**Overhead pneumatic balancer with a reel tool**

**Who and why**
- Builders of wire and cord lines want a lifting aid beside their machines. They buy it complete and install it with the line.
- One operator takes heavy reels from pallets, where their axes stand upright, and puts them on machines with their axes level.
- 200 units a year.

**What it must handle**
- 80 kg in addition to the tool; reels up to 50 kg.
- Reels 255 mm across and 160 mm wide, with a 33 mm bore and 8 mm rims.
- 1,800 mm of lift at 0.5 m/s, starting with the reel's centre no more than 250 mm above the floor.
- Endless turning about the vertical; a reel tips by 90 degrees within 5 s.
- At most 50 N of hand force with a 50 kg reel.

**Where it goes**
- Covers at least 2.7 x 2.4 m; the floor stays clear.
- Overhead equipment stays within 5.0 x 4.2 m, any swing included.
- At most 2.4 m from the reel's centre at its highest to the underside of the building's beams.
- Hangs from existing steel beams without drilling or welding them.
- At most 190 kg without load.
- Indoors, 5 to 40 °C.

**Supply**
- Dry air at 0.7 to 0.8 MPa through one 12 mm tube. No electricity.

**Safety**
- Neither lost air nor the break of any one rope, chain or belt may drop the load. Lost air may not release the reel.
- A runaway tool stays under 0.7 m/s.
- EN 14238 applies. Powered tipping stops when the operator lets go.
- Each unit passes a test at 125% of 80 kg.

**Design reasoning**

**What hangs on the air**

I start with the weight. Swivel, console and gripper should come to about 25 kg, so the rated case is 105 kg, or 1,030 N. The 125% test makes it 125 kg, or 1,226 N, and it has to work at 0.7 MPa.

A vertical cylinder with 1.8 m of stroke is the simplest lift, but track and hangers already take 0.64 m of the 2.4 m headroom. A cylinder of almost 2 m, with the tool under it, can't fit. So the cylinder lies flat under the bridge and pulls ropes through a pulley block.

The number of falls sets the unit's length. Four falls need 450 mm of stroke. Cylinder and carriage way each grow by 150 mm over six falls, and a 100 mm bore gives only 7,050 mm² x 0.7 x 0.95 / 4 = 1,172 N, short of the test. Six falls need 300 mm. With a 125 mm bore and a 32 mm rod, the ring face is 11,470 mm². At 0.7 MPa and 95% efficiency it gives 7,630 N, or 1,271 N at the ropes. That is 4% over the test's load, but the 25 kg and the 95% are estimates; a 100 mm bore would give 781 N. The unit's frame is then 928 mm long and, below the bars it hangs by, 195 mm high. The load floats on 1,030 x 6 / 11,470 = 0.54 MPa at 80 kg, and on 0.13 MPa empty.

The rod pulls, so it can't buckle. It draws six acetal sheaves away from six fixed ones in the nose. Their pitch diameter is 90 mm for 4 mm rope, a ratio of 22.5. The carriage axle is the piece to watch: at 0.8 MPa it takes 9.2 kN, and between its cheeks it bends with 119 N m, which is 152 MPa in a 20 mm bar. I use 42CrMo4. The sheaves' bearings sit 0.2 mm tight. Acetal loses about 0.08 mm of that between 20 and 40 °C.

**Two ropes, and a tool that turns**

With one rope, any drag in the swivel would wind up the rope and its air hose, and one break would drop the load. I take two ropes, 84 mm apart. At the bottom, with 1.9 m of rope out and the tool empty, they resist twisting with 245 N x 84² / (4 x 1,900), about 0.23 N m. Union and bearings should drag with about 0.05 N m, so the hub follows by some 13 degrees at most while the tool turns endlessly. A three-passage rotary union carries supply and signals.

Two fixed rope ends would share the load badly whenever the tool leans. They stand on a yoke that rocks 7 degrees each way on two shoulder screws. If a rope breaks, the yoke tips onto the union's flange and the other rope takes the whole load. Its grade is still to be chosen for that and the jolt.

**Tipping a reel without lifting it**

A level hinge at the gripper's back, 116 mm behind the reel's middle, would need 491 N x 0.116 m = 57 N m. Instead the tilt axis slopes at 45 degrees and passes through the reel's middle. Half a turn tips the reel by 90 degrees and its weight has no lever. What remains is the gripper: about 9 kg, roughly 85 mm off the axis, gives 9 x 9.81 x 0.085 x 0.71 = 5.3 N m. An 8.5 N m vane actuator covers that, and at 60 degrees/s the half turn takes 3 s. It moves only while a valve is held; a closed-centre valve stops it.

Two tapered roller bearings carry the hollow shaft. At its shoulder, reel and gripper bend it with about 105 N m, or 76 MPa in a 25 mm section with a 14 mm bore. S355 yields at over 300 MPa, but each half turn reverses the bending: the shoulder, drawn sharp, needs a radius and a fatigue sum.

**Holding the reel without air**

A 32 mm mandrel enters the 33 mm bore. A 63 mm piston pushes a cone, whose side slopes 1 in 8 to its axis, under three serrated jaws with 3,117 mm² x 0.7 x 0.9 = 1,960 N. With 0.15 of friction on the cone that makes about 7 kN of radial force. As much friction in the reel's bore holds 7,000 x 0.15 = 1,050 N, and a hanging reel weighs 491 N. The cone locks only while friction stays above 0.125, so it runs dry, and a check valve keeps the air in as well. Three spring-closed claws stand behind the rim with 3 mm of play and catch a reel that slips. Their hooks are square, so a load can't cam them open.

**Air logic**

A valve on the cylinder's port shuts when the tank falls under 0.55 MPa or the lift line loses pressure. A flow fuse there shuts at 1.2 l/s, which is 0.63 m/s at the tool. But air already in the cylinder expands: lose a 50 kg reel, and 491 N on 25 kg passes 0.7 m/s within 13 mm. The carriage needs an oil brake that bites only above 0.5 m/s, but then within (0.7 - 0.5) x 25 / 491 = 0.01 s, or 0.006 s if 80 kg is lost. It is still to be sized, checked for that speed and given room, and may add hand force. Loaded pressure comes only after a plunger feels the reel and the jaws have stalled. Release works only when the cylinder reads under 0.14 MPa, so a hanging reel of more than about 3 kg can't be let go. At the bottom that reading alone would fail: there the cylinder's stop carries the reel, the pressure falls and it could drop 200 - 80 = 120 mm. So the signal passes the bottom valve, a plunger valve on the frame's side that the carriage shuts 2 mm short of the stop. That bars release over the lowest 2 x 6 = 12 mm of lift; a reel on a 144 mm pallet has its centre at 224 mm and can still be let go. The model below still lacks the oil brake and the second release button, and can't go into production without them.

**Track**

The bridge is 4 m long and the runways are 3.45 m, of which 450 mm is parking room for the stacked supply hose. All three are hollow track made of two rolled halves, welded along the head. At 200 units that is 4.4 km of strip a year in one section, enough for rolls.

The ropes hang 180 mm ahead of the front trolley, so it carries about 1,560 N at the rated load and the rear one is levered up with about 120 N. Its wheels then run on the track's roof. At mid-span the bridge sees roughly 110 MPa, with a section modulus of about 14 cm³. Each runway hangs on M16 rods with a ball joint at both ends, so a run into a buffer doesn't bend them. The channels above them have slots for beam clips, which are chosen to suit the beams.

**Making it**

The rest suits 200 a year without moulds: laser-cut and folded plate, welded frames, turned sheaves and wheels, milled gripper parts. Regulators, logic valves, union, actuator, claw cylinders, tank, valve box, hoses and bearings are bought. The supply runs through two spirals on taut wires, and a triple spiral stacks on the swivel's tray as the tool rises.

**Assembly and service**

Runways go up first, then the bridge's trolleys, the bridge and the runways' stops. The unit's trolleys run in before the bridge's ends are closed. In the unit the order is cylinder, carriage, bottom valve, nose block, covers, tank and valve box. Changing a rope means lowering the nose block, because the frame's sides shut its keeper pin in. With the pin out and the yoke bar off, a finished rope is laid in, its end in a slotted anchor. Swivel, console and gripper are built on the bench and hung last. A hatch in the console's back opens onto the tube connections.

**Check against the brief**

- 80 kg, and 50 kg reels: met by calculation, 1,271 N against 1,030 N.
- Reel size: met; mandrel and claws fit its bore and rim.
- 125% test: not shown, to be tested; the calculated margin is 4%. Under 1,226 x 6 / (11,470 x 0.7) = 92% efficiency it fails, and the bore must grow.
- Lift: met, 1,800 mm, from 200 mm with the bridge's underside at 3,460 mm.
- 0.5 m/s: not shown, to be tested. 80 kg needs about 370 normal litres a minute, which lose about 0.1 MPa in the spirals' 8 mm bore. That leaves 0.7 - 0.1 - 0.54 / 0.95 = 0.03 MPa for filter, valves and tubes; if their sum is more, the hoses must be wider.
- Runaway speed: 0.63 m/s calculated for air through the port, to be tested; missed if a reel is lost.
- Cover: met, 3.10 x 2.73 m.
- Overhead room: met, about 4.4 x 3.8 m, with 96 mm of swing each way.
- Headroom: met, 2.10 m. Higher beams need longer rods.
- Beams left undrilled: provided for, but the clips aren't in the model yet and need the buyer's beam sizes. Floor clear: met.
- Mass: about 162 kg estimated, to be weighed.
- Endless turning: met. Tipping: 3 s, and it stops when the valve is let go; both to be tested.
- Hand force: 5% of 736 N is 37 N vertically with a 50 kg reel, without the oil brake; to be tested, as is rolling.
- Air only, one 12 mm tube: met.
- 5 to 40 °C: the sheave fits keep 0.12 mm when warm, less creep, which is still to be worked out; seals to be tested.
- Lost air, one broken rope: provided for, to be tested. EN 14238: not met without the oil brake and the second release button.

Some weak spots remain:

- With the reel at 2,000 mm, the release button stands 2.2 m above the floor, out of many operators' reach. It must come lower.
- A free tool leans a few degrees, one way empty and the other way loaded. Holding a 50 kg reel straight takes 736 N x tan 1° = 13 N a degree at the height of their common centre of mass, and more at a higher grip, which the 50 N must cover too; if it can't, the stem must move.
- The release interlock can't tell a reel under about 3 kg from none, so an empty one could fall from 2 m. Release must take a second button, for the other hand. Its place is still to be worked out: on the console, 260 mm above the first to be out of one hand's span, it would stand 2.46 m up with the reel at 2,000 mm; on the gripper it needs another tube through the tilt shaft.
- Open claws reach about 23 mm outside the rim, so reels that touch on a pallet must be taken row by row from a corner, with the pair of claws on the open side and the single one between two neighbours. Even in staggered rows its edge, 148 mm from the reel's middle and 30 - 4 = 26 degrees off the line to a neighbour's, clears that rim by √(148² + 255² - 2 x 148 x 255 x cos 26°) - 127.5 = 11 mm. A pallet with side walls must leave the 23 mm free; the buyer is still to be asked.

design.py (build123d, millimetres) builds the pieces and their assembly, and ends with product, the parts list, where each made piece names the folder of its shop programs. Its other words: bodies: what moves as one, the first standing still; joins: how the copies of a body hold; joints: a tree, each at 0 in the pose drawn; stops: copies that meet at the end of a range; couples: gears, screws, belts and cables; followers: pushed along until they touch; springs: their two ends; cables: drawn only; order: each copy with the way it comes from, and how far; show: about six seconds of the product at work; stands: false if it is held, hung or bolted down; mounted: what a wall, door or bench holds; bends: pressed aside as the other moves; carries: the load of its use; yearly: how many are made in a year; spec: the ratings, loads, sizes and flows of such a product; drives: what moves each axis; tools: tool points with their payload. Part 1 of 5:

FILE: design.py
"""Overhead twin-rope pneumatic balancer, 80 kg, with a reel tool."""

import math
from functools import cache

from build123d import *


# ---------------------------------------------------------------- Ratings
RATED_KG, REEL_KG, DRAWN_REEL_KG = 80, 50, 19.9
AIR_MPA = 0.7
LIFT, LIFT_LEFT, FALLS = 1800, 132, 6  # stroke of the tool, what is left of it upward, falls of each rope
SWIVEL_ANGLE, THIRDS = 11, (30, 150, 270)

# ---------------------------------------------------------------- Track
BRIDGE_L, BRIDGE_END = 4000, -35
RUNWAY_RUN, PARK, RUNWAY_END, RUNWAY_INSET = 3000, 450, 145, 60  # between the stops, and past one of them for the stacked spiral
RUNWAY_L = RUNWAY_RUN + PARK
HANGER_PITCH = 2500
RAIL_T, RAIL_W, RAIL_H, RAIL_SLOT, RAIL_HEAD = 3, 60, 94, 18, 34
TREAD_Z, SHOULDER_Z, RIDGE_Z = 15, 65, 76
CAP_T, CAP_SCREW_Y = 5, 16
HOLDER_L, HOLDER_W, HOLDER_H, HOLDER_LEAD, END_BOLT_X = 40, RAIL_W - 2 * RAIL_T - 1, 30, 2, 24
BUFFER_D, BUFFER_L = 30, 20
CLAMP_L, CLAMP_W, CLAMP_H, CHEEK_T = 80, 50, 30, 4
CLAMP_BOLT_X, CLAMP_BOLT_Z, CLAMP_SCREWS, STUD_CLEAR = 29, 18, [(17, -12), (-17, 12)], 2
HANGER_ROD_L = 180
CEILING_L, CEILING_W, CEILING_H, CEILING_T, CEILING_BEND = 200, 80, 35, 6, 8
BALL_D, BALL_Z, BALL_NECK_D, BALL_COLLAR_T, BALL_STUD_L, BALL_SWING = 26, 28, 14, 8, CLAMP_H - STUD_CLEAR, 25  # axial ball joint M16 at each end of a hanger rod
SOCKET_D, SOCKET_L, SOCKET_FLATS, SOCKET_THREAD_L, HANGER_ROD_IN = 36, 47, 27, 30, 24
FORK_W, FORK_PIN_Z, FORK_STUD_L = 28, 32, 40
TROLLEY_L, TROLLEY_T, WHEELBASE, EYE_Z, EYE_R, PIN_HOLE = 150, 10, 84, -28, 21, 12.5
EYE_BORE, EYE_BALL_D, EYE_BALL_W, EYE_RING_D, EYE_RING_W = 12, 22, 15, 26, 9  # spherical plain bearing GEH 12
ROLLER_D, ROLLER_W, ROLLER_X, ROLLER_TOP, ROLLER_STUD_L = 16, 11, 64, 13, 16  # side rollers in the rail's slot
WHEEL_D, WHEEL_Y, WHEEL_LIP, AXLE_SEAT = 48, 13, 2, 14
AXLE_Z = TREAD_Z + WHEEL_D / 2
RUNWAY_RISE = RAIL_H + STUD_CLEAR + FORK_STUD_L + FORK_PIN_Z - EYE_Z
HOSE_D, COIL_R, COIL_PITCH, COIL_Y, COIL_Z = 12, 50, 112, -118, 80  # the orange supply spirals
HOSE_IN = 12  # how deep a hose sits in its push-in union
WIRE_Z = COIL_Z + COIL_R - HOSE_D / 2 - 2

# ---------------------------------------------------------------- Lifting unit (x from the ropes, z from its top)
UNIT_DROP, UNIT_W, UNIT_H, FRAME_T = 60, 152, 195, 4
UNIT_REAR, SEAM_X, NOSE_X = -902, -423, 26
INNER_W = UNIT_W - 2 * FRAME_T
NOSE_LINE = [(NOSE_X, -92), (NOSE_X, -40), (-16, 0), (UNIT_REAR, 0)]
CHIN, BELLY_ANGLE = (-41, -102), 16
KEEL_X = CHIN[0] - (UNIT_H + CHIN[1]) / math.tan(math.radians(BELLY_ANGLE))
TROLLEY_X = (-180, -810)
SPINE_T, SPINE_H, SPINE_GAP, CROSSING_X, CROSSING_D = 6, 30, EYE_BALL_W + 0.5, -500, 14
SKIN_T, COVER_LAP = 1.5, 22
COVER_SCREWS = [(-885, -14), (-473, -14)]
BELLY_T, BELLY_FROM, BELLY_NOTCH, BELLY_TO, BELLY_DROP, BELLY_RIM = 2, 26, 62, 282, 4, 32  # along the slope from the chin
BELLY_SCREWS, BELLY_W = [(76, 15), (236, 15)], INNER_W - 0.6
GUARD_W, GUARD_LAP, GUARD_HOSES = BELLY_W - 4 * BELLY_T - 0.4, 22, [(-408, 30), (-388, 52)]
GUARD_STUDS = [(GUARD_LAP / 2 - BELLY_TO, y) for y in (-45, 45)]
PORT_AT, PORT_D, PORT_CAP_D, PORT_SCREW_R = (-372, -112), 50, 72, 30
TANK_X, TANK_Y, TANK_Z, TANK_D, TANK_L = -690, -138, -97, 110, 400
TANK_SCREWS = [(TANK_X - 110, -20), (TANK_X + 110, -20)]
TANK_IN, TANK_OUT, TANK_DRAIN = 140, -20, 126
BOX_X, BOX_Z, BOX_W, BOX_H, BOX_D, BOX_LID, BOX_T, VALVE_PLATE_T = -661, -110, 220, 300, 100, 24, 3, 5
BOX_SCREWS = [(x, z) for x in (-84, 84) for z in (0, 75)]
BOX_GLANDS = [(-112, 22), (-112, 50), (-87, 36)]  # height and depth on its front wall
BOX_VENTS, BOX_PLUGS, BOX_DRAIN = [(-8, 66), (-24, 60), (-40, 66)], [(34, 67), (57, 69)], (-16, 77)  # across and depth on its bottom wall
BOX_VALVES = {"Air filter": (-45, 25), "Flow amplifier": (35, 25), "Watch valve": (35, -70)}
VALVE_SCREW_Y = 28
INLET_X, INLET_Y, INLET_Z, BRACKET_W = -298, -107, 45, 46
BRACKET_SCREWS = [(INLET_X - 11, -50), (INLET_X + 11, -50)]

# Lift cylinder and pulley block
AXIS_Z, HEAD_X = -73, -516
BORE, BARREL_D, ROD_D, STROKE, BAND_T = 125, 135, 32, LIFT / FALLS, 1.5
HEAD_L, HEAD_LIP, PAD_T, PISTON_L, END_CAP_L, END_CAP_LIP = 32, 4, 3, 28, 19, 3
CYLINDER_L = HEAD_L + PISTON_L + STROKE + 2 * PAD_T + END_CAP_L
BARREL_L = CYLINDER_L - HEAD_LIP - END_CAP_LIP
BARREL_SCREW_ANGLES, BARREL_SCREW_IN = (30, 150, 210, 330), 8
RELIEF_D, RELIEF_L, RAMP_L = BORE + 2, 13, 4  # the barrel's mouths, which keep the seals off the screw holes
PISTON_CUP, ROD_CUP, CUP_LIP = (BORE, 113, 7), (40, ROD_D, 5.5), 0.25  # lip seals: outside, inside, height; how far a lip stands out
HEAD_BOLTS, HEAD_PORT, HEAD_PORT_D = [(x, y) for x in (-28, 28) for y in (-40, 40)], -52, 20
FUSE_L, BANJO_T, BANJO_DROP, BANJO_PORT_L, SENSOR_PORT_Z = 23, 16, 36, 12, (21, 31)
BUSH_D, BUSH_L, END_BOLT_R, POCKET_D, POCKET_L = 38, 18, 35, 21, 12
ROD_FLATS, ROD_FLATS_L, PIN_SPANNER_R = 27, 10, 50
BAR_T, BAR_H, BAR_GAP = 15, 40, 58
ROPE_D, SHEAVE_D, SHEAVE_RIM, SHEAVE_LIP, SHEAVE_PITCH, SPACER_L = 4, 90, 96, 1.5, 14, 2
SHEAVE_W, SHEAVE_HUB, GROOVE_BED, GROOVE_FLARE = 11, 54, ROPE_D / 2 + 0.25, 20
ROPE_Y, NOSE_AXLE_X = 3 * SHEAVE_PITCH, -SHEAVE_D / 2
CARRIAGE_FRONT = NOSE_AXLE_X - SHEAVE_RIM - 2
PISTON_OUT = STROKE - LIFT_LEFT / FALLS
CARRIAGE_X = CARRIAGE_FRONT - PISTON_OUT
YOKE_W, YOKE_H, YOKE_T, YOKE_BACK, YOKE_CHEEK_T, YOKE_SCREW_Z = 6 * SHEAVE_PITCH + SPACER_L, 50, 20, 71, 8, 14
ROD_L = CARRIAGE_FRONT - YOKE_BACK - (HEAD_X - HEAD_L - PAD_T)
GUIDE, GUIDE_FROM, GUIDE_TO, SHOE_L, SHOE_H, SHOE_T, STUB_D = 12, -470, -122, 40, 32, 18, 16
SHOE_SLOT, SHOE_FLOOR, SHOE_BORE = GUIDE + 0.6, INNER_W / 2 - GUIDE - 0.6 - YOKE_W / 2 - YOKE_CHEEK_T, STUB_D - 0.05
BOTTOM_X, BOTTOM_Z, BOTTOM_L, BOTTOM_H, BOTTOM_T, BOTTOM_PIN_Z = -118, -62, 30, 22, 18, 11  # the valve that bars release at the cylinder's stop
BOTTOM_PORTS, BOTTOM_SCREWS = (-24, -12), [(-25, 6), (-5, 6)]
WEB_T, WEB_SCREW_X, WEB_FOOT, SADDLE_T = 12, (-68, -42), -108, 8
KEEPER_R, KEEPER_ANGLE, KEEPER_D, KEEPER_SEAT = 52.5, 30, 6, 6.2
ANCHOR_X, ANCHOR_L, ANCHOR_W, ANCHOR_H, ANCHOR_Y, ANCHOR_SCREW_Y = 2, 20, 40, 16, 5, 14
ANCHOR_SLOT, ANCHOR_SLOT_H = ROPE_D + 0.5, 8.5
FAIRLEAD_BORE, FAIRLEAD_D, FAIRLEAD_T, FAIRLEAD_L, FAIRLEAD_BELL = 9, 26, 7, 13, 6
NOSE_DISC_D, DISC_T, TAB_ANGLE = 140, 3, -52
NOSE_DISC_Z = WEB_FOOT - ANCHOR_H
SPIRAL_R, SPIRAL_START = 78, -120
TIE_R, TIE_HOLE, NOSE_TIE, TRAY_TIES, DISC_TIES = 62, 6, -90, (-100, -62), (30, 110, 190)
SPIRAL_TURNS = [-118, -137, -211, -277, -328, -371, -392, -409, -425, -440]  # height of each turn where it passes the tab

# ---------------------------------------------------------------- Swivel (z from the top of the stem's disc)
DISC_Z, DISC_D, TRAY_D = -464, 144, 160
HUB_D, HUB_NECK, HUB_FOOT, HUB_TOP, SPINDLE_D, SPINDLE_T, SPINDLE_TOP = 72, 68, 18, 65, 62, 11.5, 63
PASSAGE_Z, PASSAGE_R, PILOT_R, PILOT_D = 7.5, 22, 5.5, 3.3
PASSAGES = [(0, -60), (PILOT_R, -120), (PILOT_R, -180)]  # radius and angle: supply, pilot, set-down signal
TRAY_SCREW_R, UNION_SCREWS, DISC_SCREW_ANGLES = 30, [(x, y) for x in (-20.5, 20.5) for y in (-20.5, 20.5)], (0, 60, 120)
RADIAL_Z, THRUST_Z, THRUST_H, SHAFT_NUT_H = 19, 36, 15, 10
UNION_D, UNION_FLANGE, UNION_FLANGE_T, UNION_TOP, UNION_PORT_ANGLE, UNION_PORT_Z, UNION_FLOOR = 32, 56, 9, 134, 20, (99, 112, 125), 43
ROPE_YOKE_W, ROPE_YOKE_T, ROPE_YOKE_BORE, SLEEVE_D, SLEEVE_L = 90, 10, 44, 32, 90
PIVOT_Z, PIVOT_D, PIVOT_L, PIVOT_SEAT, YOKE_LUG_X, YOKE_LUG_T, YOKE_LUG_W, LEAN = 56, 10, 10, 33.5, 35, 8, 24, 7
ROPE_YOKE_Z = PIVOT_Z + (HUB_TOP + UNION_FLANGE_T - PIVOT_Z) * math.cos(math.radians(LEAN)) + UNION_FLANGE / 2 * math.sin(math.radians(LEAN))  # at full lean it meets the union's flange
COUPLING_L, COUPLING_STOP, COUPLING_R, COUPLING_ANGLE, COUPLING_Z = 36, 4, (61, 72), -34, -9
CONDUIT_D, CONDUIT_R, CONDUIT_Z, CONDUIT_START, CONDUIT_SIDE, TIES_Z = 14, 79, -10, 5, -66, (-108, -345)
STEM_D, STEM_WALL, STEM_L, STEM_BOLT_Z, SPIGOT_L = 32, 3.5, 590, -36, 52

# ---------------------------------------------------------------- Console (y back from its front, z from its top)
CONSOLE_Y, CONSOLE_Z, CONSOLE_W, CONSOLE_D, CONSOLE_H, CONSOLE_CUT = -207, -940, 116, 127, 420, 78
CHASSIS_T, FLOOR_T, CHASSIS_FRONT = 3, 4, 22
CHASSIS_W = CONSOLE_W - 2 * SKIN_T - 2 * CHASSIS_T
SIDE_SCREWS = [(43, -12), (79, -16), (76, -114), (36, -206), (83, -168), (31, -408)]
ARM_T, ARM_Z = 8, (-22, -108)
HANDLE_D, HANDLE_WALL, HANDLE_X, HANDLE_Y, LONG_HANDLE, SHORT_HANDLE, HANDLE_BAR_T, STAY_T = 28, 2, 107, 15, 460, 182, 8, 5
BAR_SCREWS, STAY_SCREWS = [(-35, 48), (35, 48)], [(-27, HANDLE_Y), (-11, HANDLE_Y)]
NUT_BAR_W, NUT_BAR_T, GROMMET_AT = 25, 15, (0, 92)
EMPTY_AT, GAUGE_AT, LAMP_AT, LOAD_AT = (0, -120), (21, -204), (-37, -226), (8, -292)
BUTTONS_AT, BUTTON_HOLE = [(-37, -341), (-37, -393)], 22.5
COLLAR_D, COLLAR_WALL, COLLAR_L = 36, 2, 16
GAUGE_D, GAUGE_FLANGE, GAUGE_SCREW_R = 40, 64, 27
DIAL_D, DIAL_T, DIAL_RING_D, DIAL_RING_T, DIAL_SCREW_R = 86, 1.5, 58, 8, 22
DIAL_TICK, DIAL_ANGLES = (33, 40), range(-45, 226, 15)
POINTER_D, POINTER_H, POINTER_L, POINTER_ANGLE, INSERT_D, INSERT_L = 40, 34, 44, 20, 6.4, 9.5
LEGEND_T, LEGEND_H, LONG_LEGEND, SHORT_LEGEND = 1, 9, 66, 36
LONG_LEGENDS, SHORT_LEGENDS = [(16, -93), (12, -242.5)], [(-34, -205), (12, -344), (12, -398)]
LOGIC_VALVES = {"Selector valve": (-36, -168), "Unload valve": (-12, -168), "Interlock valve": (12, -168), "Grip valve": (-36, -236), "Clamp valve": (-12, -236), "Tilt valve": (12, -236)}
LOGIC_Y, LOGIC_TOP, LOGIC_FOOT, LOGIC_T, LOGIC_SCREW_Y, MANIFOLD_AT, MANIFOLD_SCREW_Y = 65, -134, -274, 22, 26, (36, -204), 42
HATCH_W, HATCH_TOP, HATCH_FOOT, HATCH_LAP = 96, -128, -278, 14  # in the back
HATCH_SCREWS = [(x, z) for x in (-36, 36) for z in (HATCH_TOP + HATCH_LAP / 2, HATCH_FOOT - HATCH_LAP / 2)]
LOGIC_SCREWS = [(x, z + s * reach) for (x, z), reach in [*((spot, LOGIC_SCREW_Y) for spot in LOGIC_VALVES.values()), (MANIFOLD_AT, MANIFOLD_SCREW_Y)] for s in (-1, 1)]

# ---------------------------------------------------------------- Tilt (z along its axis, from the console's slanted face)
TILT_Y, TILT_Z, TILT_PLATE_T = 92, -377, 6
TILT_D, TILT_L, TILT_FLANGE_D, TILT_FLANGE_T, TILT_BOLTS = 60, 41, 84, 6, 52
TILT_BEARINGS, TILT_COLLAR, TILT_HEX, TILT_HEX_L, TILT_BORE = (0, 40), 48, 17, 10, 14
TAPER_BORE, TAPER_D, TAPER_W, TAPER_CUP_W = 25, 47, 15, 11.5  # tapered roller bearing 32005 X
STOP_PLATE_T, STOP_X, STOP_Y, STOP_W, STOP_T, STOP_SCREW_L, LUG_W = 8, -42, 6, 16, 14, 25, 12
ACTUATOR_D, ACTUATOR_L, ACTUATOR_FLANGE_T = 62, 50, 8

# ---------------------------------------------------------------- Gripper (y up from the reel's axis, z toward the operator)
REEL_D, REEL_W, REEL_BORE, REEL_RIM, REEL_GAP, REEL_DISH, TILT_REACH = 255, 160, 33, 8, 36, 6, 215  # the bore of steel-cord spools B 40 and B 60
SHELL = [(78, 58), (-73, 58), (-122, -28), (-110, -62), (88, -62), (108, 2)]
SHELL_T, SHELL_D, SHELL_STEP, SHELL_JOINT, SHELL_HOSE = 2, 130, 28, -90, (52, 62)
EAR = [(50, 58), (22, 97), (8, 97), (-24, 58)]
BACK_T, BODY_W, BODY_T, BODY_TOP, BODY_FOOT = 8, 72, 62, 105, -54
NECK_W, NECK_T, TONGUE_H, TONGUE_R, TONGUE_LEAD = 34, 3, 22, 3.5, 1
TONGUE_W = NECK_W - 2 * NECK_T - 0.3
NECK_FRONT, NECK_SCREW_Y, NECK_SCREW_X, NECK_SIDE_Z = BACK_T + BODY_T + NECK_T, 116, 6.5, 26
BODY_BOLTS, BODY_SCREWS = [(-25, 96), (25, 96)], [(x, y) for x in (-28, 28) for y in (-28, 28)]
POSTS = [(12, 86), (29, 63), (-20, -46)]
POST_D, POST_L = 16, SHELL_D - BACK_T - BODY_T
KNOB_AT, KNOB_D, KNOB_H, KNOB_CAP_D = (-5, 38), 72, 40, 36
TILT_BUTTON_AT, PALM_AT, VENT_AT, GRIP_LEGEND_AT = (64, 40), (31, -11), (92, 4), (68, 18)
PALM_TRAVEL = 2
SKIRT_SCREW_X, SKIRT_SCREW_Z, SKIRT_SIDE_SCREW = 48, (38, 78), (27, 27)
SENSOR_AT, SENSOR_L = (-58, 28), 28
GRIP_BORE, GRIP_DEPTH, GRIP_STROKE, GRIP_SPARE, GRIP_PISTON_L = 63, 52, 15, 5, 16
GLAND_D, GLAND_L, GRIP_RELIEF_D, GRIP_RELIEF_L, RELEASE_PORT = 66, 10, 64.5, 16, (0, -42)
MANDREL_D, MANDREL_FLANGE, MANDREL_L, MANDREL_BORE, MANDREL_PILOT, MANDREL_SCREW_R = 32, 68, 170, 18, 32, 26
NOSE_D, NOSE_L, PUSH_ROD_D = 12, 22, MANDREL_BORE - 0.2
JAW_L, JAW_T, JAW_ANGLES, CONE_SLOPE, CONE_START, CONE_L = 28, 8, THIRDS, 1 / 8, 97, 44
GARTER_Z, GARTER_FLOOR, GARTER_W, GARTER_R, GARTER_CORD = REEL_GAP + REEL_W / 2, 13.3, 3.2, 14.5, 2
NOTCH, JAW_NOTCHES, JAW_PLAY = 1, [GARTER_Z + z for z in (-9, -6.5, -4, 4, 6.5, 9)], 0.3
GRIP_PISTON_Z = -(BACK_T + GRIP_DEPTH - GRIP_STROKE)
CLAW_ANGLE, CLAW_SPREAD, CLAW_TRAVEL, CLAW_W, CLAW_T, CLAW_HOOK, CLAW_PLAY = 23, 20, 10, 20, 10, 7, 3
SLIDE_FROM, SLIDE_TO, SLIDE_END, SLIDE_W, SLIDE_T = 37, 80, 91, 56, 23
CLAW_GAP = REEL_GAP + REEL_RIM + CLAW_PLAY - SLIDE_T - 1
SLIDE_SCREWS, SLIDE_PORT = [(42, -10), (42, 10)], (62, 0)
FOOT_T, FOOT_SCREW_Y, ARM_PLATE_T = 6, 10, 10

# ---------------------------------------------------------------- Standard parts
PITCH = {3: 0.5, 4: 0.7, 5: 0.8, 6: 1, 8: 1.25, 10: 1.5, 12: 1.75, 16: 2}
CLEAR = {3: 3.4, 4: 4.5, 5: 5.5, 6: 6.6, 8: 9, 10: 11, 12: 13.5, 16: 17.5}
CAP_HEAD = {3: 5.5, 4: 7, 5: 8.5, 6: 10, 8: 13}
KEY = {3: 2.5, 4: 3, 5: 4, 6: 5, 8: 6}
BUTTON_HEAD = {3: 5.7, 4: 7.6, 5: 9.5, 6: 10.5}
WELD_NUT = {4: (9, 3.2), 5: (9, 4), 6: (10, 5)}  # DIN 929: across flats, height
HEXAGON = {3: (5.5, 2, 2.4), 4: (7, 2.8, 3.2), 5: (8, 3.5, 4.7), 6: (10, 4, 5.2), 8: (13, 5.3, 6.8), 10: (16, 6.4, 8.4), 12: (18, 7.5, 10.8), 16: (24, 10, 14.8)}  # across flats, head, nut
BEARINGS = {"6200": (10, 16.4, 30, 9), "6004": (20, 27, 42, 12), "6005": (25, 32, 47, 12)}  # bore, inner ring, outside, width
WHEEL_FIT, SHEAVE_FIT, METAL_FIT = 0.15, 0.2, 0.02  # interference of a bearing in its seat; the acetal ones stay tight when warm
EYE_SEAT = EYE_RING_D - METAL_FIT

X, Y, Z = Vector(1, 0, 0), Vector(0, 1, 0), Vector(0, 0, 1)
ON_BASE = (Align.CENTER, Align.CENTER, Align.MIN)


# ================================================================ Sketches and holes
def polar(r, angle):
    return r * math.cos(math.radians(angle)), r * math.sin(math.radians(angle))


def ring_of(r, angles):
    return [polar(r, a) for a in angles]


def shifted(spots, by):
    return [(x + by[0], y + by[1]) for x, y in spots]


def facing(origin, z_dir, x_dir=None):
    return Plane(origin=origin, z_dir=z_dir, x_dir=x_dir)


def level(z):
    return Plane.XY.offset(z)


def outline(points, plane=Plane.XY, corner=fillet):
    """A polygon; a third number at a point is its corner's radius or chamfer."""
    with BuildSketch() as sketch:
        with BuildLine():
            Polyline(*[p[:2] for p in points], close=True)
        make_face()
        for x, y, size in (p for p in points if len(p) == 3):
            corner(sketch.vertices().sort_by_distance((x, y, 0))[0], size)
    face = sketch.face()
    return plane * (face if face.normal_at().Z > 0 else -face)


def half_section(points):
    """Radius, height and, where there is one, the chamfer of each corner of a turned piece."""
    return outline(points, Plane.XZ, chamfer)


def parallel(points, by, closed=False):
    """The line that runs so far to the left of the points."""
    line = [Vector(*p[:2]) for p in points]
    legs = [(b - a).normalized() for a, b in zip(line, line[1:] + line[:closed])]
    before, after = (legs[-1:] + legs[:-1], legs) if closed else (legs[:1] + legs, legs + legs[-1:])
    return [tuple(p + Z.cross(a + b) * (by / (1 + a.dot(b))))[:2] for p, a, b in zip(line, before, after)]


def folded(points, t, r, plane=Plane.XY):
    """Section of bent sheet: the metal lies left of the points, with inside radius r."""
    line = [Vector(*p) for p in points]
    left = [(b - a).cross(c - b).Z > 0 for a, b, c in zip(line, line[1:], line[2:])]
    other = parallel(points, t)
    near = [points[0], *[(*p, r + t * inside) for p, inside in zip(points[1:], left)], points[-1]]
    far = [other[0], *[(*p, r + t * (not inside)) for p, inside in zip(other[1:], left)], other[-1]]
    return outline(near + far[::-1], plane)


def holes(plane, spots, d, depth=None):
    with Locations(*[plane.location * Pos(*spot) for spot in spots]):
        Hole(d / 2, depth)


def tapped(plane, spots, d, depth):
    """Blind threads, with the core drilled three pitches deeper."""
    holes(plane, spots, d, depth)
    holes(plane, spots, round(d - PITCH[d], 1), depth + 3 * PITCH[d])


def radial(r, angle, z):
    return facing((*polar(r, angle), z), (*polar(1, angle), 0), Z)


def boss(plane, spots, d, length, mode=Mode.ADD):
    with Locations(*[plane.location * Pos(*spot) for spot in spots]):
        Cylinder(d / 2, length, align=ON_BASE, mode=mode)


def hexagon(flats, z=0):
    with BuildSketch(level(z)) as sketch:
        RegularPolygon(flats / 2, 6, major_radius=False)
    return sketch.sketch


def rectangle(x0, x1, y0, y1, plane=Plane.XY, r=0):
    return outline([(x, y, r) if r else (x, y) for x, y in ((x0, y0), (x1, y0), (x1, y1), (x0, y1))], plane)


def groove(r, root, z, width):
    """Four corners of a half section, upward along the radius r."""
    return [(r, z - width / 2), (root, z - width / 2), (root, z + width / 2), (r, z + width / 2)]


def tube(d, bore, length, z=0):
    with BuildPart() as piece:
        with BuildSketch(level(z)):
            Circle(d / 2)
            Circle(bore / 2, mode=Mode.SUBTRACT)
        extrude(amount=length)
    return piece.part


def turned(points):
    with BuildPart() as piece:
        revolve(half_section(points), Axis.Z)
    return piece.part


def hose(points, d):
    """A hose swept along a smooth line."""
    with BuildPart() as piece:
        with BuildLine() as path:
            Spline(*points)
        with BuildSketch(Plane(path.line @ 0, z_dir=path.line % 0)):
            Circle(d / 2)
        sweep(is_frenet=True)
    return piece.part


# ================================================================ Track
RAIL_LINE = [(RAIL_SLOT / 2 + RAIL_T, 0), (RAIL_SLOT / 2 + RAIL_T, TREAD_Z - RAIL_T), (RAIL_W / 2, TREAD_Z - RAIL_T), (RAIL_W / 2, SHOULDER_Z),
             (RAIL_T, RIDGE_Z), (RAIL_T, RAIL_H - RAIL_T), (RAIL_HEAD / 2, RAIL_H - RAIL_T)]


def rail_half(length, bolts):
    """One of the two cold-rolled shells of a hollow track, punched alike from both ends."""
    with BuildPart() as piece:
        extrude(folded(RAIL_LINE, RAIL_T, RAIL_T, Plane.YZ), length, dir=X)
        holes(Plane.XZ, [(x, AXLE_Z) for inset in bolts for x in (inset, length - inset)], CLEAR[10])
    return piece.part


def make_bridge_half():
    return rail_half(BRIDGE_L, [END_BOLT_X])


def make_runway_half():
    return rail_half(RUNWAY_L, [END_BOLT_X, PARK + END_BOLT_X])


def rail_cap(arm):
    side, head = RAIL_W / 2 + 3, RAIL_HEAD / 2 + 2
    right = [(side, -2, 5), (side, SHOULDER_Z + 4, 10), (head, RAIL_H + 2, 5), (-head, RAIL_H + 2, 5), (-side, SHOULDER_Z + 4, 4)]
    out = [(COIL_Y + 18, SHOULDER_Z + 4, 12), (COIL_Y + 14, WIRE_Z + 14, 12), (COIL_Y - 14, WIRE_Z + 14, 12), (COIL_Y - 20, AXLE_Z - 4, 20), (-side, AXLE_Z - 4, 8)]
    with BuildPart() as piece:
        extrude(outline(right + out * arm + [(-side, -2, 5)]), CAP_T)
        holes(Plane.XY, [(-CAP_SCREW_Y, AXLE_Z), (CAP_SCREW_Y, AXLE_Z)], CLEAR[8])
        if arm:
            holes(Plane.XY, [(COIL_Y, WIRE_Z)], CLEAR[8])
            holes(Plane.XY, [(COIL_Y, COIL_Z)], 20.5)
    return piece.part


def make_rail_cap():
    return rail_cap(False)


def make_wire_cap():
    """End cap whose arm holds the spiral's guide wire and its bulkhead union."""
    return rail_cap(True)


def make_buffer_holder():
    """Fills the rail's end but for the rolled section's tolerance, so that the through bolt can't close the slot."""
    with BuildPart() as piece:
        Box(HOLDER_L, HOLDER_W, HOLDER_H, align=(Align.MAX, Align.CENTER, Align.CENTER))
        chamfer(piece.edges().filter_by(Axis.Z).group_by(Axis.X)[0], HOLDER_LEAD)
        holes(Plane.XZ, [(-END_BOLT_X, 0)], CLEAR[10])
        tapped(Plane.YZ, [(-CAP_SCREW_Y, 0), (CAP_SCREW_Y, 0)], 8, 13)
        holes(Plane.YZ.offset(-HOLDER_L), [(0, 0)], 8, HOLDER_L - END_BOLT_X)
    return piece.part


def make_clamp_cheek():
    """Its toe hooks under the rail's head."""
    line = [(7, -RAIL_T - CHEEK_T), (CLAMP_W / 2 + CHEEK_T, -RAIL_T - CHEEK_T), (CLAMP_W / 2 + CHEEK_T, CLAMP_H + 2)]
    with BuildPart() as piece:
        extrude(folded(line, CHEEK_T, CHEEK_T, Plane.YZ), CLAMP_L / 2, both=True)
        holes(Plane.XZ, [(-CLAMP_BOLT_X, CLAMP_BOLT_Z), (CLAMP_BOLT_X, CLAMP_BOLT_Z)], CLEAR[8])
    return piece.part


def make_clamp_block():
    """Two set screws bear on the rail and draw the toes up under its head. The stud ends clear of the rail, so its nut locks it at any angle."""
    with BuildPart() as piece:
        Box(CLAMP_L, CLAMP_W, CLAMP_H, align=ON_BASE)
        holes(Plane.XY, [(0, 0)], 16)  # M16 for the hanger's ball joint or the fork joint
        holes(Plane.XY, CLAMP_SCREWS, 8)
        holes(Plane.XZ, [(-CLAMP_BOLT_X, CLAMP_BOLT_Z), (CLAMP_BOLT_X, CLAMP_BOLT_Z)], CLEAR[8])
    return piece.part


def make_ceiling_plate():
    """A channel across the beam. Its flanges bear on the beam, and the ball stud and its nut stand between them."""
    side = CEILING_W / 2
    with BuildPart() as piece:
        extrude(folded([(-side, CEILING_H), (-side, 0), (side, 0), (side, CEILING_H)], CEILING_T, CEILING_BEND, Plane.XZ), CEILING_L / 2, both=True)
        with BuildSketch():
            Circle(CLEAR[16] / 2)
            with GridLocations(0, CEILING_L - 70, 1, 2):
                SlotOverall(40, CLEAR[12], rotation=90)  # for the beam clips
        extrude(amount=CEILING_T, mode=Mode.SUBTRACT)
    return piece.part


def make_trolley_plate():
    """Only its tongue passes the slot, and the side rollers keep that off the lips."""
    end, top, tongue = TROLLEY_L / 2, AXLE_Z + 18, ROLLER_X - ROLLER_D
    right = [(EYE_R + 2, EYE_Z - EYE_R, 20), (tongue, ROLLER_TOP, 3), (end, ROLLER_TOP, 2), (end, top, 6)]
    with BuildPart() as piece:
        extrude(outline(right + [(-x, z, r) for x, z, r in right[::-1]]), TROLLEY_T / 2, both=True)
        holes(Plane.XY, [(-WHEELBASE / 2, AXLE_Z), (WHEELBASE / 2, AXLE_Z)], AXLE_SEAT)
        holes(Plane.XY, [(0, EYE_Z)], EYE_SEAT)
        tapped(Plane.XZ.offset(-ROLLER_TOP), [(-ROLLER_X, 0), (ROLLER_X, 0)], 6, ROLLER_STUD_L + 2)
    return piece.part


def make_wheel_axle():
    """Pressed into the plate; seats for bearings 6200, grooves for clips DIN 6799 8."""
    bore, _, _, width = BEARINGS["6200"]
    clip = WHEEL_Y + width
    half = [(AXLE_SEAT / 2 + 0.02, WHEEL_Y, 0.5), (bore / 2, WHEEL_Y), *groove(bore / 2, 4, clip + 0.525, 1.05), (bore / 2, clip + 3, 0.5), (0, clip + 3)]
    return turned([(r, -z, *edge) for r, z, *edge in half[::-1]] + half)


def make_wheel():
    """The lip locates it one way and the trolley plate the other. A trolley that is levered up runs with it on the rail's roof."""
    seat, width, hub = BEARINGS["6200"][2] - WHEEL_FIT, BEARINGS["6200"][3], TROLLEY_T / 2 + 1 - WHEEL_Y
    return turned([(seat / 2 - 3, hub), (18, hub, 0.5), (18, -WHEEL_LIP), (WHEEL_D / 2, -WHEEL_LIP, 1), (WHEEL_D / 2, width, 1), (seat / 2, width, 0.5), (seat / 2, 0), (seat / 2 - 3, 0)])


# ================================================================ Frame of the lifting unit
def along_belly(s, up):
    (c, d), (u, v) = polar(1, BELLY_ANGLE), CHIN
    return u - s * c - up * d, v - s * d + up * c


def frame_side(far):
    front, crown, brow, rear = NOSE_LINE
    with BuildPart() as piece:
        extrude(outline([(*front, 3), (*crown, 8), (*brow, 8), rear, (UNIT_REAR, -125, 5), (HEAD_X - 50, -125, 20), (HEAD_X - 10, -150, 20), (SEAM_X, -150, 8),
                         (SEAM_X, -UNIT_H), (KEEL_X, -UNIT_H, 60), (*CHIN, 60)]), FRAME_T)
        holes(Plane.XY, COVER_SCREWS, CLEAR[5])
        holes(Plane.XY, [along_belly(*spot) for spot in BELLY_SCREWS], CLEAR[4])
        holes(Plane.XY, [(BOX_X - x, BOX_Z + z) for x, z in BOX_SCREWS] if far else TANK_SCREWS, CLEAR[6])
        if far:
            holes(Plane.XY, [PORT_AT], PORT_D)
            holes(Plane.XY, shifted(ring_of(PORT_SCREW_R, THIRDS), PORT_AT), 4)
        else:
            holes(Plane.XY, [(BOTTOM_X - x, BOTTOM_Z + z) for x, z in BOTTOM_SCREWS], CLEAR[4])
    return piece.part


def make_tank_side():
    return frame_side(False)


def make_valve_side():
    return frame_side(True)


def make_frame_top():
    with BuildPart() as piece:
        extrude(folded(NOSE_LINE, FRAME_T, FRAME_T, Plane.XZ), INNER_W / 2, both=True)
        holes(Plane.XY, [(x, 0) for x in WEB_SCREW_X], CLEAR[8], 2 * FRAME_T)
        holes(Plane.XY, BRACKET_SCREWS, CLEAR[6], 2 * FRAME_T)
    return piece.part


def make_spine_bar():
    (front, rear), eye = TROLLEY_X, UNIT_DROP + EYE_Z
    top = eye + 18
    with BuildPart() as piece:
        extrude(outline([(front + 70, 0), (front + 18, top, 12), (front - 30, top, 20), (front - 70, SPINE_H, 20), (rear + 70, SPINE_H, 20), (rear + 30, top, 20),
                         (rear - 18, top, 12), (rear - 70, 0)]), SPINE_T)
        holes(Plane.XY, [(front, eye), (rear, eye)], PIN_HOLE)
        holes(Plane.XY, [(CROSSING_X, SPINE_H / 2)], CROSSING_D)
    return piece.part


def make_cross_bar():
    """Two of them carry the cylinder's head, above and below the yoke's way."""
    with BuildPart() as piece:
        extrude(rectangle(-INNER_W / 2, INNER_W / 2, -BAR_GAP / 2 - BAR_H, -BAR_GAP / 2), BAR_T)
        holes(Plane.XY, [p for p in HEAD_BOLTS if p[1] < 0], CLEAR[8])
        holes(Plane.XY, [(0, HEAD_PORT)], HEAD_PORT_D)
    return piece.part


def make_guide_bar():
    with BuildPart() as piece:
        Box(GUIDE, GUIDE, GUIDE_TO - GUIDE_FROM, align=ON_BASE)
    return piece.part


def make_axle_saddle():
    """The nose axle rises into its slot, whose flank takes the ropes' pull."""
    with BuildPart() as piece:
        with BuildSketch():
            add(rectangle(-26, 26, -16, 26, r=4))
            with Locations((0, -15)):
                SlotCenterToCenter(30, BEARINGS["6004"][0] + 0.3, rotation=90, mode=Mode.SUBTRACT)
        extrude(amount=SADDLE_T)
    return piece.part


def make_cylinder_cover():
    # The brake can't fold so deep a trough: the wall behind the valve box is spot-welded to a lip
    side, foot = UNIT_W / 2 + SKIN_T, -UNIT_H - SKIN_T
    line = [(-side, 0), (-side, foot), (UNIT_W / 2, foot), (UNIT_W / 2, foot + COVER_LAP)]
    with BuildPart() as piece:
        extrude(folded(line, SKIN_T, SKIN_T, Plane.YZ.offset(UNIT_REAR)), SEAM_X - UNIT_REAR, dir=X)
        holes(Plane.XZ, COVER_SCREWS, CLEAR[5])
        holes(Plane.XZ, TANK_SCREWS, 8)
    return piece.part


def make_cover_wall():
    with BuildPart() as piece:
        extrude(rectangle(UNIT_REAR, SEAM_X, -UNIT_H, 0), SKIN_T)
        holes(Plane.XY, COVER_SCREWS, CLEAR[5])
        holes(Plane.XY, [(BOX_X - x, BOX_Z + z) for x, z in BOX_SCREWS], 8)
    return piece.part


def make_belly_cover():
    side = BELLY_W / 2
    line = [(-side, BELLY_RIM - BELLY_DROP), (-side, -BELLY_DROP), (side, -BELLY_DROP), (side, BELLY_RIM - BELLY_DROP)]
    with BuildPart() as piece:
        extrude(folded(line, BELLY_T, BELLY_T, Plane.YZ.offset(-BELLY_TO)), BELLY_TO - BELLY_FROM, dir=X)
        extrude(outline([(-BELLY_FROM, 62), (-BELLY_NOTCH, 48, 10), (-BELLY_NOTCH, -48, 10), (-BELLY_FROM, -62)]), -2 * BELLY_DROP, mode=Mode.SUBTRACT)  # for the ropes and the spiral
        holes(Plane.XZ, [(-s, up) for s, up in BELLY_SCREWS], CLEAR[4])
        holes(Plane.XY, GUARD_STUDS, 4)
    return piece.part


def make_belly_guard():
    """Lies on the floors of both grey covers."""
    up = BELLY_T - BELLY_DROP
    front = along_belly(BELLY_TO - GUARD_LAP, up)
    knee = front[0] - (front[1] + UNIT_H) / math.tan(math.radians(BELLY_ANGLE)), -UNIT_H
    with BuildPart() as piece:
        extrude(folded([(SEAM_X - 15, -UNIT_H), knee, front], SKIN_T, SKIN_T, Plane.XZ), GUARD_W / 2, both=True)
        holes(Plane.XY, GUARD_HOSES, 20, 2 * UNIT_H)
        holes(Plane(Pos(CHIN[0], 0, CHIN[1]) * Rot(0, -BELLY_ANGLE, 0)), GUARD_STUDS, CLEAR[4])
    return piece.part


def make_port_cap():
    """Shuts the port through which the ropes and the carriage are inspected."""
    with BuildPart() as piece:
        revolve(half_section([(0, -3), (PORT_D / 2 - 0.3, -3, 0.5), (PORT_D / 2 - 0.3, 0), (PORT_CAP_D / 2, 0), (PORT_CAP_D / 2, 4, 1), (14, 4), (14, 7, 1), (0, 7)]), Axis.Z)
        holes(Plane.XY, ring_of(PORT_SCREW_R, THIRDS), CLEAR[4])
    return piece.part


def make_inlet_bracket():
    face = INLET_Y + 13
    with BuildPart() as piece:
        extrude(folded([(face, INLET_Z + 22), (face, 0), (-36, 0)], FRAME_T, FRAME_T, Plane.YZ), BRACKET_W / 2, both=True)
        holes(Plane.XY, shifted(BRACKET_SCREWS, (-INLET_X, 0)), CLEAR[6])
        holes(Plane.XZ, [(-13, INLET_Z), (13, INLET_Z)], 4)
    return piece.part


def make_valve_plate():
    with BuildPart() as piece:
        with BuildSketch():
            RectangleRounded(BOX_W - 28, BOX_H - 70, 8)
        extrude(amount=VALVE_PLATE_T)
        holes(Plane.XY, BOX_SCREWS, CLEAR[6])
        holes(Plane.XY, [(x, y + s * VALVE_SCREW_Y) for x, y in BOX_VALVES.values() for s in (-1, 1)], 4)
    return piece.part


# ================================================================ Lift cylinder (z toward the nose, from the head's face)
SPIGOT_R, PILOT_SEAT_R, PILOT_SEAT_L = BORE / 2 - 0.1, RELIEF_D / 2 - 0.1, RELIEF_L - 0.5


def make_cylinder_barrel():
    """Honed to Ra 0.2. The screw holes lie in the wider mouths, and a ramp leads the seals into the bore."""
    mouth = [(BORE / 2, RELIEF_L + RAMP_L), (RELIEF_D / 2, RELIEF_L), (RELIEF_D / 2, 0, 0.5), (BARREL_D / 2, 0)]
    with BuildPart() as piece:
        revolve(half_section(mouth + [(r, BARREL_L - z, *edge) for r, z, *edge in mouth[::-1]]), Axis.Z)
        for z in (BARREL_SCREW_IN, BARREL_L - BARREL_SCREW_IN):
            for angle in BARREL_SCREW_ANGLES:
                holes(radial(BARREL_D / 2, angle, z), [(0, 0)], CLEAR[6], 8)
    return piece.part


def make_cylinder_head():
    """Two air ports M12 x 1.5: the lower for the flow fuse and the blocking valve, the upper for the load sensor."""
    gland, step, ports = ROD_D / 2 + 0.15, -HEAD_LIP - PILOT_SEAT_L, [(0, HEAD_PORT), (0, -HEAD_PORT)]
    with BuildPart() as piece:
        revolve(half_section([(gland, -HEAD_L, 0.5), (SPIGOT_R, -HEAD_L, 1), *groove(SPIGOT_R, BORE / 2 - 2.4, -HEAD_L + 7, 4), (SPIGOT_R, step), (PILOT_SEAT_R, step, 0.5), (PILOT_SEAT_R, -HEAD_LIP),
                              (BARREL_D / 2, -HEAD_LIP), (BARREL_D / 2, 0, 0.5), (BUSH_D / 2, 0, 0.5), (BUSH_D / 2, -BUSH_L), (gland, -BUSH_L),
                              *groove(gland, ROD_CUP[0] / 2, -HEAD_L + 7, ROD_CUP[2] + 0.5)[::-1]]), Axis.Z)
        tapped(Plane.XY, HEAD_BOLTS, 8, 17)
        holes(Plane.XY, ports, 12, 12)
        holes(Plane.XY, ports, 10.5)
        for angle in BARREL_SCREW_ANGLES:
            tapped(radial(PILOT_SEAT_R, angle, -HEAD_LIP - BARREL_SCREW_IN), [(0, 0)], 6, 10)
    return piece.part


def make_rod_bush():
    """Its bore allows for the close-in of the press fit and for the rod's chrome."""
    return turned([(ROD_D / 2 + 0.1, -BUSH_L, 0.5), (BUSH_D / 2 + 0.04, -BUSH_L, 0.8), (BUSH_D / 2 + 0.04, 0, 0.3), (ROD_D / 2 + 0.1, 0, 0.5)])


def make_front_pad():
    return tube(70, ROD_D + 8, PAD_T)


def make_piston():
    """One low-friction lip seal and one guide band; M20 x 1.5 for the rod, behind an O-ring on the rod's neck."""
    r = BORE / 2 - 0.25
    with BuildPart() as piece:
        revolve(half_section([(10, -PISTON_L, 0.5), (r, -PISTON_L, 1), *groove(r, BORE / 2 - BAND_T, -PISTON_L + 9, 10), *groove(r, PISTON_CUP[1] / 2, -7, PISTON_CUP[2] + 1), (r, 0, 1),
                              (11.2, 0, 0.5), (11.2, -4), (10, -4)]), Axis.Z)
        holes(level(-PISTON_L), ring_of(PIN_SPANNER_R, (0, 180)), 6, 10)  # for a pin spanner
    return piece.part


def make_piston_rod():
    """Rod end M27 x 2 and spanner flats as in ISO 15552."""
    tail, nose = PISTON_L - 2, YOKE_T - 1
    with BuildPart() as piece:
        revolve(half_section([(0, -tail), (10, -tail, 1.2), (10, -4), (8.8, -4), (8.8, 0), (ROD_D / 2, 0, 1), (ROD_D / 2, ROD_L, 1), (12, ROD_L), (12, ROD_L + 4), (13.5, ROD_L + 4),
                              (13.5, ROD_L + nose, 1.5), (0, ROD_L + nose)]), Axis.Z)
        for side in (-1, 1):
            extrude(rectangle(side * ROD_FLATS / 2, side * ROD_D, -ROD_D, ROD_D, level(ROD_L)), -ROD_FLATS_L, mode=Mode.SUBTRACT)
    return piece.part


def make_end_cap():
    """Three bolts hold the rubber stops; the room behind the piston breathes through the middle hole."""
    step = END_CAP_LIP + PILOT_SEAT_L
    with BuildPart() as piece:
        revolve(half_section([(0, 0), (BARREL_D / 2, 0, 0.5), (BARREL_D / 2, END_CAP_LIP), (PILOT_SEAT_R, END_CAP_LIP), (PILOT_SEAT_R, step, 0.5), (SPIGOT_R, step),
                              (SPIGOT_R, END_CAP_L, 1), (0, END_CAP_L)]), Axis.Z)
        holes(level(END_CAP_L), ring_of(END_BOLT_R, THIRDS), POCKET_D, POCKET_L)
        holes(Plane.XY, ring_of(END_BOLT_R, THIRDS), CLEAR[8])
        holes(Plane.XY, [(0, 0)], 8)
        for angle in BARREL_SCREW_ANGLES:
            tapped(radial(PILOT_SEAT_R, angle, END_CAP_LIP + BARREL_SCREW_IN), [(0, 0)], 6, 10)
    return piece.part


# ================================================================ Pulley block
AXLE_SLEEVE_L = INNER_W / 2 - SADDLE_T - ROPE_Y - BEARINGS["6004"][3] / 2 - 0.2
AXLE_R = BEARINGS["6004"][0] / 2 - 0.01  # g6


def make_sheave():
    """The groove flares for the ropes' fleet angle of 4 degrees. The bearing 6004 is pressed in against the lip, and the lip faces a neighbour that keeps it there."""
    seat, face = (BEARINGS["6004"][2] - SHEAVE_FIT) / 2, -BEARINGS["6004"][3] / 2
    rim, half, bed = SHEAVE_RIM / 2, SHEAVE_W / 2, SHEAVE_D / 2 - ROPE_D / 2
    apex = bed + GROOVE_BED - GROOVE_BED / math.sin(math.radians(GROOVE_FLARE))
    with BuildPart() as piece:
        revolve(half_section([(seat - 3, face - SHEAVE_LIP), (SHEAVE_HUB / 2, face - SHEAVE_LIP), (SHEAVE_HUB / 2 + 2, -half), (rim, -half, 0.5), (rim, half, 0.5), (seat, half, 0.5), (seat, face),
                              (seat - 3, face)]), Axis.Z)
        revolve(outline([(apex, 0, GROOVE_BED), *shifted(ring_of(12, (-GROOVE_FLARE, GROOVE_FLARE)), (apex, 0))], Plane.XZ), Axis.Z, mode=Mode.SUBTRACT)
    return piece.part


def make_sheave_spacer():
    return tube(26, 20.2, SPACER_L)


def make_axle_sleeve():
    return turned([(10.1, 0, 0.3), (13, 0, 0.3), (13, AXLE_SLEEVE_L, 0.3), (10.1, AXLE_SLEEVE_L, 0.3)])


def make_nose_axle():
    half = INNER_W / 2 - 0.3
    return turned([(0, -half), (AXLE_R, -half, 1), (AXLE_R, half, 1), (0, half)])


def make_carriage_axle():
    """Its stubs are pressed into the cheeks, and carry the guide shoes."""
    half = [(AXLE_R, YOKE_W / 2, 0.5), (STUB_D / 2 + 0.02, YOKE_W / 2), (STUB_D / 2 + 0.02, INNER_W / 2 - GUIDE - 1, 1), (0, INNER_W / 2 - GUIDE - 1)]
    return turned([(r, -z, *edge) for r, z, *edge in half[::-1]] + half)


def make_yoke_bar():
    """Takes the rod's end, and keeps the ropes in the moving sheaves; it comes off for laying a rope in."""
    with BuildPart() as piece:
        Box(YOKE_W, YOKE_H, YOKE_T, align=ON_BASE)
        holes(Plane.XY, [(0, 0)], 27)
        for side in (-1, 1):
            tapped(Plane.YZ.offset(side * YOKE_W / 2), [(-YOKE_SCREW_Z, YOKE_T / 2), (YOKE_SCREW_Z, YOKE_T / 2)], 8, 14)
    return piece.part


def make_yoke_cheek():
    with BuildPart() as piece:
        extrude(outline([(-YOKE_BACK, -YOKE_H / 2, 3), (20, -YOKE_H / 2, 18), (20, YOKE_H / 2, 18), (-YOKE_BACK, YOKE_H / 2, 3)]), YOKE_CHEEK_T / 2, both=True)
        holes(Plane.XY, [(0, 0)], STUB_D)
        holes(Plane.XY, [(YOKE_T / 2 - YOKE_BACK, s * YOKE_SCREW_Z) for s in (-1, 1)], CLEAR[8])
    return piece.part

def make_guide_shoe():
    """Shut in between the cheek and the guide bar."""
    with BuildPart() as piece:
        Box(SHOE_L, SHOE_H, SHOE_T, align=ON_BASE)
        extrude(rectangle(-SHOE_L, SHOE_L, -SHOE_SLOT / 2, SHOE_SLOT / 2, level(SHOE_FLOOR)), SHOE_T, mode=Mode.SUBTRACT)
        holes(Plane.XY, [(0, 0)], SHOE_BORE)
    return piece.part


def make_nose_web():
    """Hangs the nose axle, the rope keeper and the anchor from the frame's top."""
    rear, front = WEB_SCREW_X[0] - 11, ANCHOR_X + ANCHOR_L / 2
    with BuildPart() as piece:
        extrude(outline([(rear, -FRAME_T), (rear, AXIS_Z - 12, 20), (-30, WEB_FOOT, 20), (front, WEB_FOOT), (front, -40, 10), (-26, -FRAME_T)]), WEB_T / 2, both=True)
        holes(Plane.XY, [(NOSE_AXLE_X, AXIS_Z)], BEARINGS["6004"][0])
        holes(Plane.XY, shifted([polar(KEEPER_R, KEEPER_ANGLE)], (NOSE_AXLE_X, AXIS_Z)), KEEPER_SEAT)
        tapped(Plane.XZ.offset(FRAME_T), [(x, 0) for x in WEB_SCREW_X], 8, 18)
    return piece.part


def make_rope_keeper():
    """Slips through the web once the ropes are laid in; the frame's sides shut it in."""
    half = INNER_W / 2 - 0.5
    return turned([(0, -half), (KEEPER_D / 2, -half), (KEEPER_D / 2, half), (0, half)])


def make_rope_anchor():
    """A finished rope is laid into its slot from below, with the stop in front; the nose disc shuts the slot."""
    with BuildPart() as piece:
        Box(ANCHOR_L, ANCHOR_W, ANCHOR_H, align=ON_BASE)
        with Locations((0, -ANCHOR_Y), (0, ANCHOR_Y)):
            Box(ANCHOR_L, ANCHOR_SLOT, ANCHOR_SLOT_H, align=ON_BASE, mode=Mode.SUBTRACT)
        holes(Plane.XY, [(0, -ANCHOR_SCREW_Y), (0, ANCHOR_SCREW_Y)], 5)
    return piece.part


def fairlead_blank():
    return turned([(FAIRLEAD_BORE / 2, -FAIRLEAD_T), (FAIRLEAD_D / 2, -FAIRLEAD_T, 1), (FAIRLEAD_D / 2, 0), (6.8, 0), (6.8, 2.5), (8, 2.5), (8, FAIRLEAD_L, 1), (FAIRLEAD_BORE / 2, FAIRLEAD_L, 1)])


def make_fairlead():
    """M16 x 1.5. Its bell mouth takes the rope when the crane is towed, and its bore passes the rope's terminal."""
    with BuildPart() as piece:
        add(fairlead_blank())
        fillet(piece.edges().group_by(Axis.Z)[0].sort_by(SortBy.RADIUS)[0], FAIRLEAD_BELL)
    return piece.part


def make_nose_disc():
    """Its upturned tab carries the spiral's first turn."""
    reach, turn = SPIRAL_R + HOSE_D / 2 + DISC_T + 1, Rot(0, 0, -TAB_ANGLE)
    with BuildPart() as piece:
        boss(level(-DISC_T), [(0, 0)], NOSE_DISC_D, DISC_T)
        extrude(folded([(50, -DISC_T), (reach, -DISC_T), (reach, 21)], DISC_T, DISC_T, Plane.XZ), 15, both=True)
        for side in (-1, 1):
            extrude(outline([(side * 15, DISC_T), (side * 15, 22), (side * 10, 22)], Plane.YZ.offset(reach)), 2 * DISC_T, both=True, mode=Mode.SUBTRACT)
        holes(turn * Plane.XY, [(0, -ROPE_Y), (0, ROPE_Y)], 16.5)
        holes(turn * Plane.XY, [polar(TIE_R, NOSE_TIE)], TIE_HOLE)
        holes(turn * Plane.XY, [(ANCHOR_X, -ANCHOR_SCREW_Y), (ANCHOR_X, ANCHOR_SCREW_Y)], CLEAR[5])
    return piece.part


# ================================================================ Swivel
def make_swivel_housing():
    """From below a shielded bearing 6005, from above a thrust bearing 51205. Two spot faces with M8 take the rope yoke's pivots."""
    seat, web = (BEARINGS["6005"][2] - METAL_FIT) / 2, RADIAL_Z + BEARINGS["6005"][3]
    with BuildPart() as piece:
        revolve(half_section([(seat, HUB_FOOT, 0.8), (HUB_D / 2, HUB_FOOT, 0.5), (HUB_D / 2, THRUST_Z, 0.5), (HUB_NECK / 2, THRUST_Z), (HUB_NECK / 2, HUB_TOP, 0.5), (seat + 0.25, HUB_TOP, 0.5),
                              (seat + 0.25, THRUST_Z), (19, THRUST_Z), (19, web), (seat, web)]), Axis.Z)
        tapped(level(HUB_FOOT), ring_of(TRAY_SCREW_R, (60, 180, 300)), 4, 9)
        tapped(level(HUB_TOP), UNION_SCREWS, 5, 10)
        for angle in (0, 180):
            boss(radial(PIVOT_SEAT, angle, PIVOT_Z), [(0, 0)], PIVOT_D + 2, 2, Mode.SUBTRACT)
            holes(radial(PIVOT_SEAT, angle, PIVOT_Z), [(0, 0)], 8, PIVOT_SEAT - seat + 1)
    return piece.part


def make_swivel_spindle():
    """M25 x 1.5 for the shaft nut, a socket for the union's rotor. The supply runs down the middle and the two signals beside it; plugs shut the cross holes."""
    flange, spigot, nut, plug = SPINDLE_D / 2, STEM_D / 2 - STEM_WALL - 0.1, THRUST_Z + THRUST_H, 5
    with BuildPart() as piece:
        revolve(half_section([(0, -SPIGOT_L), (spigot, -SPIGOT_L, 1), (spigot, 0), (flange, 0, 0.5), (flange, SPINDLE_T, 0.5), (15.5, SPINDLE_T), (15.5, RADIAL_Z), (12.5, RADIAL_Z),
                              *groove(12.5, 11.3, nut - 1.5, 3), (12.5, SPINDLE_TOP, 1.2), (8, SPINDLE_TOP, 0.5), (8, UNION_FLOOR), (2.5, UNION_FLOOR), (2.5, PASSAGE_Z - 2), (0, PASSAGE_Z - 2)]), Axis.Z)
        tapped(Plane.XY, ring_of(PASSAGE_R, DISC_SCREW_ANGLES), 5, 8)
        holes(Plane.YZ, [(0, STEM_BOLT_Z)], 8.2)
        boss(level(PASSAGE_Z - 2), [polar(*passage) for passage in PASSAGES[1:]], PILOT_D, UNION_FLOOR - PASSAGE_Z + 2, Mode.SUBTRACT)
        for r, angle in PASSAGES:
            holes(Plane.XY, [polar(PASSAGE_R, angle)], 5, 5.5)
            boss(Plane.XY, [polar(PASSAGE_R, angle)], 4.2, PASSAGE_Z + 2, Mode.SUBTRACT)
            holes(radial(flange, angle, PASSAGE_Z), [(0, 0)], 4, plug + 1.2)
            holes(radial(flange, angle, PASSAGE_Z), [(0, 0)], PILOT_D, flange - (r and r + 1))
    return piece.part


def make_hose_tray():
    with BuildPart() as piece:
        add(tube(TRAY_D, 48, DISC_T))
        holes(Plane.XY, ring_of(TRAY_SCREW_R, (60, 180, 300)), CLEAR[4])
        holes(Plane.XY, ring_of(TIE_R, TRAY_TIES), TIE_HOLE)
    return piece.part


def make_stem_disc():
    with BuildPart() as piece:
        add(tube(DISC_D, STEM_D - 2 * STEM_WALL + 0.4, DISC_T))
        holes(Plane.XY, ring_of(PASSAGE_R, DISC_SCREW_ANGLES), CLEAR[5])
        holes(Plane.XY, [polar(PASSAGE_R, angle) for _, angle in PASSAGES], 12)
        holes(Plane.XY, ring_of(TIE_R, DISC_TIES), TIE_HOLE)
    return piece.part


def make_rope_yoke():
    """Rocks on the housing, so that both ropes carry alike however the tool leans. If one breaks, it stops on the union's flange and the other holds."""
    side, end, seat = ROPE_YOKE_W / 2, ROPE_Y + SLEEVE_D / 2 + 1, SLEEVE_D / 2 - 2
    right = [(seat, -end, 16), (side, -YOKE_LUG_W / 2 - 6, 12), (side, YOKE_LUG_W / 2 + 6, 12), (seat, end, 16)]
    with BuildPart() as piece:
        extrude(outline(right + [(-x, -y, r) for x, y, r in right]), ROPE_YOKE_T)
        holes(Plane.XY, [(0, 0)], ROPE_YOKE_BORE)
        holes(Plane.XY, [(0, -ROPE_Y), (0, ROPE_Y)], CLEAR[8])
    return piece.part


def make_yoke_lug():
    half, top = YOKE_LUG_W / 2, ROPE_YOKE_Z - PIVOT_Z
    with BuildPart() as piece:
        extrude(outline([(-half, -half, half - 1), (half, -half, half - 1), (half, top), (-half, top)]), YOKE_LUG_T)
        holes(Plane.XY, [(0, 0)], PIVOT_D)
    return piece.part


def make_rope_sleeve():
    """Screwed down on the terminal, it locks the rope's setting and covers the swage."""
    return turned([(4, 0), (SLEEVE_D / 2, 0, 0.5), (SLEEVE_D / 2, SLEEVE_L, 3), (5, SLEEVE_L, 1), (5, 14), (4, 14)])


def make_stem():
    with BuildPart() as piece:
        add(tube(STEM_D, STEM_D - 2 * STEM_WALL, STEM_L, -DISC_T - STEM_L))
        holes(Plane.YZ, [(0, STEM_BOLT_Z)], 8.2)
    return piece.part


# ================================================================ Console
def make_stem_arm():
    reach = -CONSOLE_Y - CONSOLE_D
    with BuildPart() as piece:
        extrude(outline([(-CHASSIS_W / 2, -reach), (CHASSIS_W / 2, -reach), (CHASSIS_W / 2, 8 - reach, 6), (20, 26, 24), (-20, 26, 24), (-CHASSIS_W / 2, 8 - reach, 6)]), ARM_T)
        holes(Plane.XY, [(0, 0)], STEM_D + 0.4)
    return piece.part
